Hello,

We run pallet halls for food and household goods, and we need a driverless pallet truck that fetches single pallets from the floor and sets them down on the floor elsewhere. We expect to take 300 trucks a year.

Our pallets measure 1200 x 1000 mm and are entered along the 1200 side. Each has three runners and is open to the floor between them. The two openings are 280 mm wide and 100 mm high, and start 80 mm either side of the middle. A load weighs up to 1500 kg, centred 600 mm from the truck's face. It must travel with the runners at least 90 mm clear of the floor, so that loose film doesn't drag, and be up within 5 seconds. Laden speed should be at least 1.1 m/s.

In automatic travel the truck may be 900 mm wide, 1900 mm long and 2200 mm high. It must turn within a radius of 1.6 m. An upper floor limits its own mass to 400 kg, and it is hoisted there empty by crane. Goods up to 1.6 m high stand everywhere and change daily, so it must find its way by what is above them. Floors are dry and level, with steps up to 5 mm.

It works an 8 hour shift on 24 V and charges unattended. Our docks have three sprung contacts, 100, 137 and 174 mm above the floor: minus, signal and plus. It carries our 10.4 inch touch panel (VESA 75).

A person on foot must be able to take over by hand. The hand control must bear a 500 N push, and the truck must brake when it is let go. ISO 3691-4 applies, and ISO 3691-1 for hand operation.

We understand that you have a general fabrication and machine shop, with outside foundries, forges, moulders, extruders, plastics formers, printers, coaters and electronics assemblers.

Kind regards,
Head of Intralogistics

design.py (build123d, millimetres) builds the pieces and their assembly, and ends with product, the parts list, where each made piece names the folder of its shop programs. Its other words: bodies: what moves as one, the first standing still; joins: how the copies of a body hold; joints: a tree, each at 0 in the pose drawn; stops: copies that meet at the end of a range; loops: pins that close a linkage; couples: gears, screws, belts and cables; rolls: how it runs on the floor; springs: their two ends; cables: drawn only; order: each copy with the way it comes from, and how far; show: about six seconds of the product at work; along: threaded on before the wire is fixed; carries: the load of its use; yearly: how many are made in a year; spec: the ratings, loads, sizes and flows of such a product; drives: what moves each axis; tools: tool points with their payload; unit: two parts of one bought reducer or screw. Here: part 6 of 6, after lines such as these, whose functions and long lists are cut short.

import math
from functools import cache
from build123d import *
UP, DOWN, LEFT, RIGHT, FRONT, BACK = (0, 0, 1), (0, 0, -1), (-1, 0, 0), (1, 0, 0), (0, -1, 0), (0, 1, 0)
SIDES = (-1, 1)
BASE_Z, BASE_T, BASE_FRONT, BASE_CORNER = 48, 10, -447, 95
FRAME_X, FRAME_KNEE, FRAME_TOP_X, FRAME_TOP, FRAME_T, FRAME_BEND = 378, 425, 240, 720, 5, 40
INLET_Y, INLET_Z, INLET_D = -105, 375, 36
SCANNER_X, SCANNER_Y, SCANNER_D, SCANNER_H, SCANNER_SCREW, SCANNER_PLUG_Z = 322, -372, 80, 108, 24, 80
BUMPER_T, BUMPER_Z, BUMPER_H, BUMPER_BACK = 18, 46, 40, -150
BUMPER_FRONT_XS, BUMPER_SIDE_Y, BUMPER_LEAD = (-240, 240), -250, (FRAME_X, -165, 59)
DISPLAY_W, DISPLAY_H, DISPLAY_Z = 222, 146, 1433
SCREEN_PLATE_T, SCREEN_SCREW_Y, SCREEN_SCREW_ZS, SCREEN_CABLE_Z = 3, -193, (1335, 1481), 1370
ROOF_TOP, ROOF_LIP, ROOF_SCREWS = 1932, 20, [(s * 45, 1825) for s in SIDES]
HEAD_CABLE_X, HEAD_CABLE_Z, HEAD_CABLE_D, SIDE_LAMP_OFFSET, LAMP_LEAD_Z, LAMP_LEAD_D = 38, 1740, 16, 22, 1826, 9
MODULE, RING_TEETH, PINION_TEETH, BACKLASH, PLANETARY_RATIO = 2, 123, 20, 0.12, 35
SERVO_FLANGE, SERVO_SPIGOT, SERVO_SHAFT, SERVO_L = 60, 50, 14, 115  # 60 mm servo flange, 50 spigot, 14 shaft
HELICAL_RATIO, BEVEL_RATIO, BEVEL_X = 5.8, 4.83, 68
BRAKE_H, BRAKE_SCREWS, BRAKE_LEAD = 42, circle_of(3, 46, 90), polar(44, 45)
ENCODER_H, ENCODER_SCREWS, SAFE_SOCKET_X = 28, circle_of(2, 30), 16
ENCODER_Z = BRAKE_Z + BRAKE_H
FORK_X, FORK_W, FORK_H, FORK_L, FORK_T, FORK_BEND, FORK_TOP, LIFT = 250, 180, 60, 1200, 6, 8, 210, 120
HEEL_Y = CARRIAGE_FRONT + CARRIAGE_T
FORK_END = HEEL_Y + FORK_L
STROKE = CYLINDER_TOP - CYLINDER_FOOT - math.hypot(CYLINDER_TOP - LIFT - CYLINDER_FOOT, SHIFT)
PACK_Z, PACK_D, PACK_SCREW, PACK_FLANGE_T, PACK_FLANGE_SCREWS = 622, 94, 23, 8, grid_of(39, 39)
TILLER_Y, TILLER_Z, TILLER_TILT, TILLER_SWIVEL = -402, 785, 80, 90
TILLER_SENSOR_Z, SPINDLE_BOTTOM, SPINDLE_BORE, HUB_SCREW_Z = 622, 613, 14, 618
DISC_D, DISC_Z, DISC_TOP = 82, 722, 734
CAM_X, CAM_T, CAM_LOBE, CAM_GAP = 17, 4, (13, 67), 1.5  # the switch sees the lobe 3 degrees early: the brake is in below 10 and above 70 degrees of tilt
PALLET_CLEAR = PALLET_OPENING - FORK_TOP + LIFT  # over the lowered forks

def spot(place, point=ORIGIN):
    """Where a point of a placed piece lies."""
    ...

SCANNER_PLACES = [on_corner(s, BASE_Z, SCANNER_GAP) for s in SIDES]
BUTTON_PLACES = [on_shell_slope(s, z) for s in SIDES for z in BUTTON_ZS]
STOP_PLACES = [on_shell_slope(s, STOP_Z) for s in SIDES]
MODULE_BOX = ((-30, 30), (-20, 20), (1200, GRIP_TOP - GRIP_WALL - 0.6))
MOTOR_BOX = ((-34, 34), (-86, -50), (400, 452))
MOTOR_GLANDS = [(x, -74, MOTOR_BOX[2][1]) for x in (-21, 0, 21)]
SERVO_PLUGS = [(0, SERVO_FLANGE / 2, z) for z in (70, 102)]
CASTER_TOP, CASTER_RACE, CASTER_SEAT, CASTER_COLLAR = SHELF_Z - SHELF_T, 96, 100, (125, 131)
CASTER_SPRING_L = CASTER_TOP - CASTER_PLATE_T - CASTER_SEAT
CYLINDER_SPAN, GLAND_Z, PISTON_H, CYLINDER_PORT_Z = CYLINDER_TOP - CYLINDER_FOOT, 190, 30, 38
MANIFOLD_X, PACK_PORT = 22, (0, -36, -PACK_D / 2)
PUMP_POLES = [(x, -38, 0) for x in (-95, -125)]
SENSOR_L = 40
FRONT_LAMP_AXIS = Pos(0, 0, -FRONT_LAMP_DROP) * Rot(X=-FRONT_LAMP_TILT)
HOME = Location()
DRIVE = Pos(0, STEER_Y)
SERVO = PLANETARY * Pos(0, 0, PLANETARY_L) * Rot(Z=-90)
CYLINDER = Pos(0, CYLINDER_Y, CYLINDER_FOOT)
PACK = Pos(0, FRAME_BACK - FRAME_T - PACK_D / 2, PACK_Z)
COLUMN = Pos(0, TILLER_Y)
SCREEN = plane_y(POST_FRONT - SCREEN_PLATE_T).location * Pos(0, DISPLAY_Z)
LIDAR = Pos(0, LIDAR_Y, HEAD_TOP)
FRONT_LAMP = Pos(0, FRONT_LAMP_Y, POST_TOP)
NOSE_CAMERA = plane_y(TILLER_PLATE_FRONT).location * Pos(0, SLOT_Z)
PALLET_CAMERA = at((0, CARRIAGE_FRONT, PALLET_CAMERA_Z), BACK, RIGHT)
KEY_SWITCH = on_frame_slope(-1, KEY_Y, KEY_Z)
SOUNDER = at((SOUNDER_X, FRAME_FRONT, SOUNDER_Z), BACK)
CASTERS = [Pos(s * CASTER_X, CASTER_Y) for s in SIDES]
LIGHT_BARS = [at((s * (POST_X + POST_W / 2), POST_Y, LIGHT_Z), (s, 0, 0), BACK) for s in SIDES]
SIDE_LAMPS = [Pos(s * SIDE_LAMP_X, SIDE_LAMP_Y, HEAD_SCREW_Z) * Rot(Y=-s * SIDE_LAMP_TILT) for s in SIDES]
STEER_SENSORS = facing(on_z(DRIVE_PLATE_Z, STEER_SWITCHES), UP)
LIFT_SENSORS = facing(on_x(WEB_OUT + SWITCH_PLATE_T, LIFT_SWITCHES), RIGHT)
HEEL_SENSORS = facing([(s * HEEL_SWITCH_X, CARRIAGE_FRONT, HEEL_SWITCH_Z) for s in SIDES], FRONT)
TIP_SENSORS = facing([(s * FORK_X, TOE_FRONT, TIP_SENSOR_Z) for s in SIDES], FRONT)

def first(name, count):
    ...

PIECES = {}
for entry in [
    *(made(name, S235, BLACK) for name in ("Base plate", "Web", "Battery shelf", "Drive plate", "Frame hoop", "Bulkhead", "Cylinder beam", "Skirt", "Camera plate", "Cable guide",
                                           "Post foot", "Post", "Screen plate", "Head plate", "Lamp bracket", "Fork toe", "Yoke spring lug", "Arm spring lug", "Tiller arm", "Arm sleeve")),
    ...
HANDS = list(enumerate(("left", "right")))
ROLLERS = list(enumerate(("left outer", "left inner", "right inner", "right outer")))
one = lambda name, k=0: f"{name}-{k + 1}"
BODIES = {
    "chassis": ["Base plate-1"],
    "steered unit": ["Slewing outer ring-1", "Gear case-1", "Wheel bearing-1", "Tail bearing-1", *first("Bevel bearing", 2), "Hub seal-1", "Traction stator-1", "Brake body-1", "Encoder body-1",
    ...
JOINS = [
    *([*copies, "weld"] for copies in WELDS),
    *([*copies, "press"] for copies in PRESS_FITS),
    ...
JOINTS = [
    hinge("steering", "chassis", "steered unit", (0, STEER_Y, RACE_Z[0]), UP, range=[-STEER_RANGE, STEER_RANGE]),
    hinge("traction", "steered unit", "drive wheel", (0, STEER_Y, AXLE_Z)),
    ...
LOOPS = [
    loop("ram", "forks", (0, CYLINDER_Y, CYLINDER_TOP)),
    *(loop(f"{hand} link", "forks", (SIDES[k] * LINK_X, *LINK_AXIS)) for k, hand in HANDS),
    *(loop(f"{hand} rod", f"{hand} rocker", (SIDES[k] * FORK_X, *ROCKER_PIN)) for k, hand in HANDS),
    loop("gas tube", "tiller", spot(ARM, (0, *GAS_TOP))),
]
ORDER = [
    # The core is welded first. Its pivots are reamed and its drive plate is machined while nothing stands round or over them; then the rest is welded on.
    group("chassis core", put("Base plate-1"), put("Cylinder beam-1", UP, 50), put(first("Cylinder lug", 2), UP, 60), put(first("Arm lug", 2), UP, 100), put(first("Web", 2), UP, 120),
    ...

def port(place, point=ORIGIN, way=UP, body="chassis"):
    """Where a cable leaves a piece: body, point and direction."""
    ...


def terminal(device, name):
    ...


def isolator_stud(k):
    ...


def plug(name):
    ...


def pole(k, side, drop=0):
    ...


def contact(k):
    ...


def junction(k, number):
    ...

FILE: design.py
def cable(d, finish, start, lead, *way):
    """Leaves start straight for lead, runs through corners (x, y, z) that are rounded to BEND_RATIO diameters, and ends the same way. A body's name hands the corners after it to that body."""
    *way, tail, end = way
    body, corners = start[0], [(start[0], Vector(start[1])), (start[0], Vector(start[1]) + Vector(start[2]) * lead)]
    for item in way:
        if isinstance(item, str):
            body = item
        else:
            corners.append((body, Vector(item)))
    corners += [(end[0], Vector(end[1]) + Vector(end[2]) * tail), (end[0], Vector(end[1]))]
    through = [(*corners[0], Vector(start[2]))]
    for (_, before), (body, corner), (_, after) in zip(corners, corners[1:], corners[2:]):
        a, b = (corner - before).normalized(), (after - corner).normalized()
        back = BEND_RATIO * d * math.tan(math.radians(a.get_angle(b)) / 2)
        through += [(body, corner - a * back, a), (body, corner + b * back, b)] if back > 1 else [(body, corner, b)]
    through.append((*corners[-1], -Vector(end[2])))
    return {"d": d, "finish": finish, "through": [[body, [round(v, 2) for v in point], [round(v, 4) for v in direction]] for body, point, direction in through]}


BEND_RATIO = 3.4
PLUS, MINUS, PHASE, SIGNAL, SAFETY, BUS, NETWORK = (f"{colour} rubber" for colour in ("#c0281e", "black", "#e8751c", "#7d838a", "#f2c500", "#6a3d9a", "#2e8b57"))
BUTTON_TAIL = ((0, 0, -34), DOWN)

# The electrics. Supply rails:
#   battery rail  25.6 V from two LiFePO4 modules in series, through the isolator, whose handle is outside on the left shoulder, and a 160 A fuse, on 25 mm2.
#                 All loads together take 146 A rated and 280 A for 10 s, the drivers' own limit; modules, isolator and main contactor bear 200 A, and 360 A for 10 s
#   charge rail   50 A behind a 63 A fuse, ahead of the key relay; one half of the charge contactor leads to the contact bars, the other to the socket.
#                 The socket's half closes on the charger's own auxiliary 24 V, so a truck that is flat or switched off charges through it
#   drive rail    25.6 V, 136 A, 270 A peak, behind the main contactor, which closes once both drivers report their capacitors charged
#   key rail      25.6 V, 5 A fuse, behind the key relay, whose coil returns to battery minus: logic, encoders and precharge of both drivers, which stay awake through every stop
#   control rail  24 V, 8 A, from the converter behind the key relay and a 10 A fuse; it feeds the computer, the safety controller and the I/O board
#   lift rail     24 V, 1.1 A, from the I/O board through two relay contacts of the safety controller: the only supply of the lowering valve and the pump contactor's coil
#   brake rail    24 V, 1 A, from the traction driver's brake output through two more relay contacts of the safety controller: any one of the three drops the brake
#   logic         3.3 V, 0.2 A, and 5 V for the buffer that drives the six MOSFETs' gates, from the I/O board's own regulators
# Loads, each with its driver or input and its cable:
#   traction motor, 70 A, 180 A peak   traction driver, three phases of 16 mm2; its encoder (5 V) has a cable to the same driver, its brake one to the safety controller
#   steering motor, 21 A, 45 A peak    steering driver behind a 30 A fuse, motor and encoder cables; the two end switches go to its inputs
#   pump motor, 45 A                   pump contactor, two leads of 16 mm2; its coil and the lowering valve (0.8 A) hang between the lift rail and outputs of the I/O board
#   charge contactor                   the bars' coil on an output of the I/O board, the socket's on the socket's two auxiliary pins
#   scanners, bumper, stop buttons, belly button, tilt switch, key switch's mode, socket's pilot, encoder's safe channels, steering angle, straight-ahead switch, mirror contact
#                                      inputs of the safety controller, which picks the scanners' fields and the speed limit from them; the computer only reads its state
#   lidar, cameras, screen, sounder    computer, one cable each, which carries both power and data
#   tiller head and sensor, batteries  CAN with power, from the computer or through the safety controller or the traction driver
#   lift, heel and tip switches, buttons   inputs of the I/O board, those on the forks through the junction boxes
#   light bars and line lamps          outputs of the I/O board, two cores each
# Stops: each opens the lift rail at once, so that the forks neither rise nor sink. On a scanner's field, the belly button, the tiller's brake zones or overspeed the motor brakes the truck,
# then both drivers' torque goes off and the brake rail opens. A stop button, the bumper or a plug in the charging socket also drops the main contactor.
# Only the steered motor's six leads come over its axis, and twist in the tray's eye. The others cross the bay in the tray or the clips, outside its sweep.
# The leads of the buttons in the shell hang in loops, so that the shell draws 280 forward before they are unplugged.
# Plugs, most ring terminals and cable ties are left out, and the last cable is the hydraulic hose
CABLES = [
    # Over the steering axis
    cable(8, PHASE, terminal("traction driver", "U"), 43, (-104, -323, 630), (-12, -292, 650), "steered unit", (-12, -292, 563), 38, port(DRIVE, (*MOTOR_GLANDS[0][:2], MOTOR_BOX[2][1] + 14), body="steered unit")),  # traction phase U
    cable(8, PHASE, terminal("traction driver", "V"), 27, (-45, -308, 630), (0, -299, 650), "steered unit", (0, -299, 563), 38, port(DRIVE, (*MOTOR_GLANDS[1][:2], MOTOR_BOX[2][1] + 14), body="steered unit")),  # traction phase V
    cable(8, PHASE, terminal("traction driver", "W"), 26, (-30, -320, 631), (11, -294, 650), "steered unit", (11, -294, 563), 38, port(DRIVE, (*MOTOR_GLANDS[2][:2], MOTOR_BOX[2][1] + 14), body="steered unit")),  # traction phase W
    cable(5, SIGNAL, terminal("traction driver", "encoder"), 19, (-28, -285, 620), (0, -285, 640), 10, port(DRIVE, (0, 0, ENCODER_Z + ENCODER_H + 10), body="steered unit")),  # traction encoder
    cable(4, SAFETY, terminal("safety controller", "encoder"), 15, (87, -285, 622), (16, -285, 640), 12, port(DRIVE, (SAFE_SOCKET_X, 0, ENCODER_Z + ENCODER_H + 10), body="steered unit")),  # safe speed and direction
    cable(4, SAFETY, terminal("safety controller", "brake out"), 14, (95, -290, 646), (9, -274, 640), "steered unit", (9, -274, 562), 14, port(DRIVE, (*BRAKE_LEAD, ENCODER_Z + 6), body="steered unit")),  # brake
    # Battery rail
    cable(10, PLUS, pole(0, 1), 21, (-170, -366, 357), (-141, -268, 334), (-97, -192, 334), (97, -192, 334), (141, -268, 334), (163, -322, 349), 63, pole(1, -1)),  # series link
    cable(10, PLUS, pole(0, -1), 41, (-286, -330, 452), 118, isolator_stud(1)),  # plus to isolator
    cable(10, PLUS, isolator_stud(0), 121, (-154, -325, 471), 11, terminal("fuse", "in")),  # isolator to fuse
    cable(10, PLUS, terminal("fuse", "main"), 45, 45, terminal("main contactor", "in")),  # fuse to main contactor
    cable(10, PLUS, terminal("main contactor", "out"), 38, 35, terminal("traction driver", "plus")),  # main contactor to traction driver
    cable(10, MINUS, pole(1, 1), 66, (150, -283, 403), (141, -268, 344), (97, -192, 344), (-97, -192, 344), (-141, -268, 344), (-139, -290, 411), 43, terminal("traction driver", "minus")),  # minus
    cable(8, PLUS, terminal("main contactor", "out"), 31, 28, terminal("pump contactor", "in")),  # main contactor to pump contactor
    cable(8, PLUS, terminal("pump contactor", "out"), 28, (-87, -296, 535), (-74, -231, 543), (-74, -173, 545), 18, port(PACK, (PUMP_POLES[0][0], -49, -6), DOWN)),  # pump motor plus
    cable(8, MINUS, terminal("traction driver", "minus"), 40, (-165, -294, 400), (-100, -238, 392), (-100, -199, 393), (-101, -160, 500), 60, port(PACK, (PUMP_POLES[1][0], -49, -6), DOWN)),  # pump motor minus
    cable(5, PLUS, terminal("main contactor", "out"), 28, 37, terminal("fuse", "steering in")),  # main contactor to steering fuse
    cable(5, PLUS, terminal("fuse", "steering out"), 3, (-104, -296, 499), (-111, -384, 551), (110, -384, 551), (110, -349, 545), 5, terminal("steering driver", "plus")),  # steering plus
    cable(5, MINUS, pole(1, 1), 21, 17, terminal("steering driver", "minus")),  # steering minus
    cable(7, PHASE, terminal("steering driver", "motor"), 30, (195, -330, 475), 45, port(SERVO, (0, SERVO_FLANGE / 2 + 8, SERVO_PLUGS[0][2]), BACK)),  # steering motor
    cable(5, SIGNAL, terminal("steering driver", "encoder"), 22, (175, -320, 507), 30, port(SERVO, (0, SERVO_FLANGE / 2 + 8, SERVO_PLUGS[1][2]), BACK)),  # steering encoder
    # Charging
    cable(8, PLUS, contact(2), 18, (-176, -310, 285), (-165, -342, 402), 30, terminal("charge contactor", "bars")),  # plus contact
    cable(8, PLUS, terminal("charge contactor", "out"), 15, 11, terminal("fuse", "charge")),  # charge contactor to its fuse
    cable(8, MINUS, contact(0), 11, (117, -365, 108), (146, -334, 202), 28, pole(1, 1)),  # minus contact
    cable(3.5, SIGNAL, contact(1), 9, (-168, -309, 275), (-169, -302, 331), (-86, -304, 519), 25, plug("charge signal")),  # charger signal
    cable(8, PLUS, port(HOME, (16 - FRAME_X, INLET_Y + 6, INLET_Z + 16)), 16, (-316, -232, 503), (-247, -330, 475), 19, terminal("charge contactor", "socket")),  # socket plus
    cable(8, MINUS, port(HOME, (16 - FRAME_X, INLET_Y - 6, INLET_Z + 16)), 25, (-353, -226, 432), (-308, -305, 404), 79, terminal("traction driver", "minus")),  # socket minus
    cable(4, SAFETY, port(HOME, (20 - FRAME_X, INLET_Y, INLET_Z + 16)), 11, (-329, -221, 448), (-245, -299, 489), (-111, -399, 551), (110, -399, 551), 25, terminal("safety controller", "socket pilot")),  # socket pilot
    cable(4, PLUS, port(HOME, (12 - FRAME_X, INLET_Y, INLET_Z + 16)), 15, (-211, -261, 400), (-160, -312, 397), 13, terminal("charge contactor", "socket coil")),  # charger's auxiliary 24 V to the socket's coil
    # Control rail
    cable(4, PLUS, terminal("fuse", "control"), 7, (-99, -325, 516), (-110, -384, 558), (110, -384, 558), 24, terminal("converter", "plus")),  # converter plus
    cable(4, MINUS, pole(1, 1), 20, (255, -335, 420), (185, -345, 545), 50, terminal("converter", "minus")),  # converter minus
    cable(4, SIGNAL, port(KEY_SWITCH, *BUTTON_TAIL), 9, (-277, -149, 430), (-187, -213, 403), (-159, -236, 415), 23, terminal("fuse", "key")),  # key switch to key relay
    cable(4, MINUS, terminal("traction driver", "minus"), 13, (-180, -293, 485), 11, terminal("fuse", "minus")),  # key relay's return
    cable(4, PLUS, terminal("fuse", "traction logic"), 54, 36, terminal("traction driver", "logic")),  # traction logic and precharge
    cable(4, PLUS, terminal("fuse", "steering logic"), 8, (-118, -274, 474), (-110, -391, 551), (110, -391, 551), (119, -352, 545), 6, terminal("steering driver", "logic")),  # steering logic and precharge
    cable(5, PLUS, terminal("converter", "board"), 61, 27, plug("supply")),  # I/O board supply
    cable(5, PLUS, terminal("converter", "computer"), 16, 24, terminal("computer", "supply")),  # computer supply
    cable(4, PLUS, terminal("converter", "safety"), 15, 19, terminal("safety controller", "supply")),  # safety controller supply
    # Safety circuit
    cable(5, SAFETY, port(SCANNER_PLACES[0], (0, -SCANNER_D / 2 - 8, SCANNER_PLUG_Z - BASE_Z), FRONT), 14, (-260, -337, 94), (-163, -421, 212), (61, -423, 227), (170, -411, 258), 14, terminal("safety controller", "left scanner")),  # left scanner
    cable(5, SAFETY, port(SCANNER_PLACES[1], (0, -SCANNER_D / 2 - 8, SCANNER_PLUG_Z - BASE_Z), FRONT), 18, (256, -334, 164), (256, -367, 415), (225, -343, 540), 39, terminal("safety controller", "right scanner")),  # right scanner
    cable(4, SAFETY, port(HOME, BUMPER_LEAD, LEFT), 22, (355, -72, 100), (352, -72, 410), (335, -225, 430), (290, -295, 500), 14, terminal("safety controller", "bumper")),  # bumper
    cable(4, SAFETY, port(STOP_PLACES[0], *BUTTON_TAIL), 8, (-186, -311, 576), (-160, -351, 470), (-155, -369, 470), (-126, -407, 558), (145, -407, 558), 67, terminal("safety controller", "left stop")),  # left stop button
    cable(4, SAFETY, port(STOP_PLACES[1], *BUTTON_TAIL), 22, (176, -355, 608), (162, -401, 578), (123, -422, 484), (138, -423, 411), (166, -409, 450), 73, terminal("safety controller", "right stop")),  # right stop button
    cable(4, SAFETY, terminal("safety controller", "main contactor"), 19, (110, -391, 558), (-110, -391, 558), 7, terminal("main contactor", "coil")),  # main contactor coil and mirror contact
    cable(4, SAFETY, terminal("safety controller", "lift enable"), 34, 11, plug("lift enable")),  # supply of the lowering valve and the pump contactor coil
    cable(4, SAFETY, port(KEY_SWITCH, *BUTTON_TAIL), 13, (-293, -134, 480), (-199, -204, 639), (-190, -228, 639), (-110, -384, 565), (120, -384, 565), 12, terminal("safety controller", "mode")),  # automatic or manual
    cable(4, SAFETY, terminal("safety controller", "traction"), 48, (110, -407, 551), (-120, -407, 551), 7, terminal("traction driver", "torque off")),  # traction: stop and safe torque off
    cable(4, SAFETY, terminal("traction driver", "brake"), 9, (-110, -399, 558), (152, -399, 558), 5, terminal("safety controller", "brake in")),  # brake output to the safety relay
    cable(4, SAFETY, terminal("safety controller", "steering"), 30, 25, terminal("steering driver", "torque off")),  # steering: safe torque off and safe angle
    cable(3, SAFETY, port(COLUMN, (CAM_X - 4, 26, DISC_TOP + 5), LEFT, "yoke"), 13, (0, -398, 742), (0, -398, 715), "chassis", (0, -398, 565), (122, -398, 565), 13, terminal("safety controller", "tilt switch")),  # tilt switch
    # Bus and network
    cable(4, BUS, plug("computer bus"), 24, (90, -285, 555), (165, -315, 540), 40, terminal("computer", "board")),  # I/O board to computer
    cable(4, BUS, plug("traction bus"), 12, (-70, -249, 563), (-199, -284, 525), 15, terminal("traction driver", "bus")),  # I/O board to traction driver
    cable(4, BUS, terminal("safety controller", "bus"), 13, 18, terminal("computer", "safety")),  # safety controller's state, and the tiller's CAN
    cable(4, BUS, pole(0, 0, 40), 16, (-262, -313, 391), (-269, -301, 456), 10, terminal("traction driver", "battery")),  # left battery
    cable(4, BUS, pole(1, 0, 40), 16, (251, -312, 390), 24, terminal("computer", "battery")),  # right battery
    cable(4, BUS, terminal("steering driver", "bus"), 15, 15, terminal("computer", "steering")),  # steering driver
    cable(4, BUS, port(COLUMN, (0, 36, TILLER_SENSOR_Z + 10), BACK), 22, (62, -364, 606), (175, -345, 531), (195, -320, 471), 8, terminal("computer", "tiller sensor")),  # tiller sensor
    cable(6, BUS, port(COLUMN, (0, 0, MODULE_BOX[2][0] - 8), DOWN, "tiller"), 167, (0, -415.5, 781), (0, -415.5, 776), "yoke", (0, -404, 730), "chassis", (0, -404, 566), (137, -404, 566), 22, terminal("safety controller", "tiller")),  # tiller head
    cable(5, NETWORK, port(NOSE_CAMERA, (58, 0, -14), RIGHT), 16, (89, -390, 598), (224, -345, 526), 22, terminal("computer", "nose camera")),  # nose camera
    cable(6, NETWORK, terminal("computer", "screen"), 17, (143, -324, 603), (65, -283, 693), (89, -156, 704), (90, -148, 1364), (52, -152, 1383), 27, port(SCREEN, (0, SCREEN_CABLE_Z - DISPLAY_Z, -4), DOWN)),  # screen
    cable(6, NETWORK, terminal("computer", "lidar"), 95, (168, -322, 592), (68, -269, 642), (94, -291, 700), (96, -140, 699), (105, -146, 1736), (41, -156, 1739), (33, -148, 1798), 21, port(LIDAR, (0, 0, -12), DOWN)),  # lidar
    cable(5, NETWORK, port(PALLET_CAMERA, (58, 0, -14), RIGHT, "forks"), 30, (100, 0, 200), (100, 0, 400), (45, -30, 530), "right link", (100, -30, 530), (100, -163, 424), "chassis", (55, -163, 424), (70, -215, 385), (140, -260, 398), (240, -305, 405), (275, -305, 470), 26, terminal("computer", "pallet camera")),  # pallet camera
    # Switches
    cable(3.5, SIGNAL, port(STEER_SENSORS[0], (0, 0, 22)), 5, 15, terminal("steering driver", "right end")),  # right steering switch
    cable(3.5, SIGNAL, port(STEER_SENSORS[1], (0, 0, 22)), 9, (144, -265, 426), (193, -288, 523), 11, terminal("safety controller", "straight")),  # straight-ahead switch
    cable(3.5, SIGNAL, port(STEER_SENSORS[2], (0, 0, 22)), 14, (-20, -192, 355), (-3, -192, 355), (108, -263, 390), 26, terminal("steering driver", "left end")),  # left steering switch
    cable(3.5, SIGNAL, port(LIFT_SENSORS[0], (0, 0, 22)), 16, (190, -117, 481), (166, -146, 533), (133, -166, 540), (42, -227, 563), 43, plug("low switch")),  # forks down
    cable(3.5, SIGNAL, port(LIFT_SENSORS[1], (0, 0, 22)), 12, (203, -91, 541), (196, -216, 640), (147, -259, 612), (94, -257, 597), 9, plug("high switch")),  # forks up
    cable(5, SIGNAL, junction(0, 3), 26, (-66, -24, 537), "left link", (-104, -24, 537), (-94, -169, 430), "chassis", (-59, -169, 430), (-61, -199, 520), (-55, -241, 543), 38, plug("left fork")),  # left fork to I/O board
    cable(3.5, SIGNAL, port(HEEL_SENSORS[0], (0, 0, 22), body="forks"), 14, (-150, -32, 315), 16, junction(0, 1)),  # left heel switch
    cable(3.5, SIGNAL, port(TIP_SENSORS[0], (0, 0, SENSOR_L), body="forks"), 23, (-250, 1123, 193), (-250, 843, 193), (-195, 843, 193), (-195, 73, 193), (-192, 40, 184), (-196, 1, 183), (-185, -1, 285), (-166, -27, 298), (-114, -29, 304), 22, junction(0, 0)),  # left fork tip
    cable(4, SIGNAL, port(BUTTON_PLACES[1], *BUTTON_TAIL), 11, (-228, -309, 575), (-222, -302, 600), 11, port(BUTTON_PLACES[0], *BUTTON_TAIL)),  # left lower button
    cable(4, SIGNAL, port(BUTTON_PLACES[0], *BUTTON_TAIL), 11, (-151, -333, 631), (-230, -407, 422), (-190, -414, 438), 42, plug("left buttons")),  # left buttons
    cable(5, SIGNAL, junction(1, 3), 21, (71, -24, 537), "right link", (108, -24, 537), (109, -169, 430), "chassis", (66, -169, 430), (60, -201, 535), (57, -246, 546), 18, plug("right fork")),  # right fork to I/O board
    cable(3.5, SIGNAL, port(HEEL_SENSORS[1], (0, 0, 22), body="forks"), 14, (150, -32, 315), 16, junction(1, 1)),  # right heel switch
    cable(3.5, SIGNAL, port(TIP_SENSORS[1], (0, 0, SENSOR_L), body="forks"), 26, (250, 1123, 193), (250, 843, 193), (195, 843, 193), (195, 73, 193), (195, 33, 184), (195, 0, 184), (186, 2, 276), (172, -37, 303), (109, -31, 304), 18, junction(1, 0)),  # right fork tip
    cable(4, SIGNAL, port(BUTTON_PLACES[3], *BUTTON_TAIL), 9, (221, -280, 590), 8, port(BUTTON_PLACES[2], *BUTTON_TAIL)),  # right lower button
    cable(4, SIGNAL, port(BUTTON_PLACES[2], *BUTTON_TAIL), 18, (244, -352, 436), (224, -365, 416), (154, -346, 639), 98, plug("right buttons")),  # right buttons
    # Coils and lamps
    cable(3.5, SIGNAL, plug("pump coil"), 13, 23, terminal("pump contactor", "coil")),  # pump contactor coil
    cable(3.5, SIGNAL, plug("charge coil"), 6, (-51, -257, 572), (-87, -305, 525), 4, terminal("charge contactor", "bars coil")),  # charge contactor coil
    cable(4, SIGNAL, port(SOUNDER, *BUTTON_TAIL), 48, 18, terminal("computer", "sounder")),  # sounder
    cable(4, SIGNAL, plug("valve"), 17, (0, -238, 551), 58, port(PACK, (0, -PACK_D / 2 - 32, -5), DOWN)),  # lowering valve
    cable(3.5, SIGNAL, plug("left bar"), 30, (-65, -278, 652), (-65, -278, 699), (-102, -157, 699), 16, port(LIGHT_BARS[0], way=DOWN)),  # left light bar
    cable(3.5, SIGNAL, plug("left lamp"), 22, (-73, -311, 669), (-58, -271, 697), (-90, -157, 698), (-91, -152, 1739), (-48, -155, 1743), (-30, -151, 1791), (-19, -230, 1828), 14, port(SIDE_LAMPS[0], (0, SIDE_LAMP_OFFSET, 19))),  # left side lamp
    cable(3.5, SIGNAL, plug("right bar"), 6, (49, -282, 641), (71, -272, 689), (103, -157, 696), 14, port(LIGHT_BARS[1], way=DOWN)),  # right light bar
    cable(3.5, SIGNAL, plug("right lamp"), 36, (52, -282, 653), (69, -295, 701), (94, -155, 706), (105, -159, 1745), (39, -143, 1739), (43, -155, 1805), (59, -230, 1826), 15, port(SIDE_LAMPS[1], (0, SIDE_LAMP_OFFSET, 19))),  # right side lamp
    cable(3.5, SIGNAL, plug("front lamp"), 37, (-67, -296, 655), (-73, -285, 699), (-99, -146, 709), (-95, -148, 1740), (-38, -149, 1740), (-41, -147, 1786), (1, -238, 1795), 10, port(FRONT_LAMP * FRONT_LAMP_AXIS, (0, 0, 26))),  # front lamp

    # Hydraulics
    cable(12, MINUS, port(PACK, (*PACK_PORT[:2], PACK_PORT[2] - 8), DOWN), 55, (29, -136, 417), (71, -125, 280), 61, port(CYLINDER, (42, 0, CYLINDER_PORT_Z), RIGHT, "barrel")),  # pressure hose, 1/4 inch
]

product = {
    "name": "Driverless pallet truck",
    "yearly": 300,
    "pieces": PIECES,
    "bodies": BODIES,
    "joins": JOINS,
    "joints": JOINTS,
    "loops": LOOPS,
    "stops": [{"joint": "tiller tilt", "at": angle, "between": ["Tiller arm-1", "Stop bar-1"]} for angle in (0, TILLER_TILT)]
             + [{"joint": "tiller swivel", "at": -SIDES[k] * TILLER_SWIVEL, "between": ["Swivel screw-1", one("Swivel stop", k)]} for k, _ in HANDS],
    "couples": [
        {"follows": "bevel shaft", "drive": "traction", "ratio": -BEVEL_RATIO, "between": ["Bevel shaft-1", "Wheel shaft-1"], "unit": True},
        {"follows": "traction rotor", "drive": "bevel shaft", "ratio": -HELICAL_RATIO, "between": ["Input pinion-1", "Bevel shaft-1"], "unit": True},
        {"follows": "steering pinion", "drive": "steering", "ratio": -RING_TEETH / PINION_TEETH, "between": ["Steering pinion-1", "Slewing outer ring-1"]},
        {"follows": "steering rotor", "drive": "steering pinion", "ratio": PLANETARY_RATIO, "between": ["Planetary sun-1", "Planetary output-1"], "unit": True},
    ],
    "springs": [{"copy": one("Caster spring", k), "from": ["chassis", spot(CASTERS[k], (0, 0, CASTER_SEAT + CASTER_SPRING_L))], "to": [f"{hand} caster plunger", spot(CASTERS[k], (0, 0, CASTER_SEAT))]}
                for k, hand in HANDS],
    "drives": [
        {"joint": "traction", "by": ["Traction stator-1", "Traction rotor-1"], "rated": 125, "peak": 325, "speed": 640, "brake": True},
        {"joint": "steering", "by": ["Servo stator-1", "Servo rotor-1"], "rated": 230, "peak": 460, "speed": 84},
        {"joint": "lift", "by": ["Cylinder barrel-1", "Cylinder ram-1"], "rated": 18500, "peak": 21000, "speed": 33, "brake": True},  # no brake, but the check valve holds the load
    ],
    "tools": [{"on": one("Fork", k), "at": [s * FORK_X, HEEL_Y + FORK_L / 2, FORK_TOP], "payload_kg": 1500 / 2} for k, s in enumerate(SIDES)],  # 1500 kg, shared by the forks at 600 from the heel
    "rolls": {"along": list(FRONT), "driven_by": "traction",
              "wheels": [["traction", "Drive tyre-1"], *([f"{name} roller", one("Roller tyre", k)] for k, name in ROLLERS), *([f"{hand} caster wheel", one("Caster wheel", k)] for k, hand in HANDS)]},
    "carries": [{"on": first("Fork", 2), "newtons": 14700}],
    "cables": CABLES,
    "order": ORDER,
    "show": [
        {"move": {"lift": PALLET_CLEAR + 0.5 - STROKE}, "seconds": 1.2},
        {"move": {"lift": 0}, "seconds": 1.2},
        {"light": True, "move": {"traction": 360}, "seconds": 1.6},
        {"move": {"steering": 90, "tiller swivel": 60, "tiller tilt": 55}, "seconds": 1.2},
        {"move": {"steering": 0, "tiller swivel": 0, "tiller tilt": 0}, "seconds": 1},
        {"move": {"traction": 0}, "seconds": 1.4},
    ],
    "spec": {"grams": 340000, "size": [2 * (FRAME_X + BUMPER_T), FORK_END - BASE_FRONT + BUMPER_T, ROOF_TOP], "volts": 24, "watts": 2900, "run_hours": 8, "mates": [["Screen plate-1", "VESA 75"]],
             "loads": [{"joint": "tiller tilt", "newtons": 500}, {"joint": "tiller swivel", "newton_metres": 150}]},
}
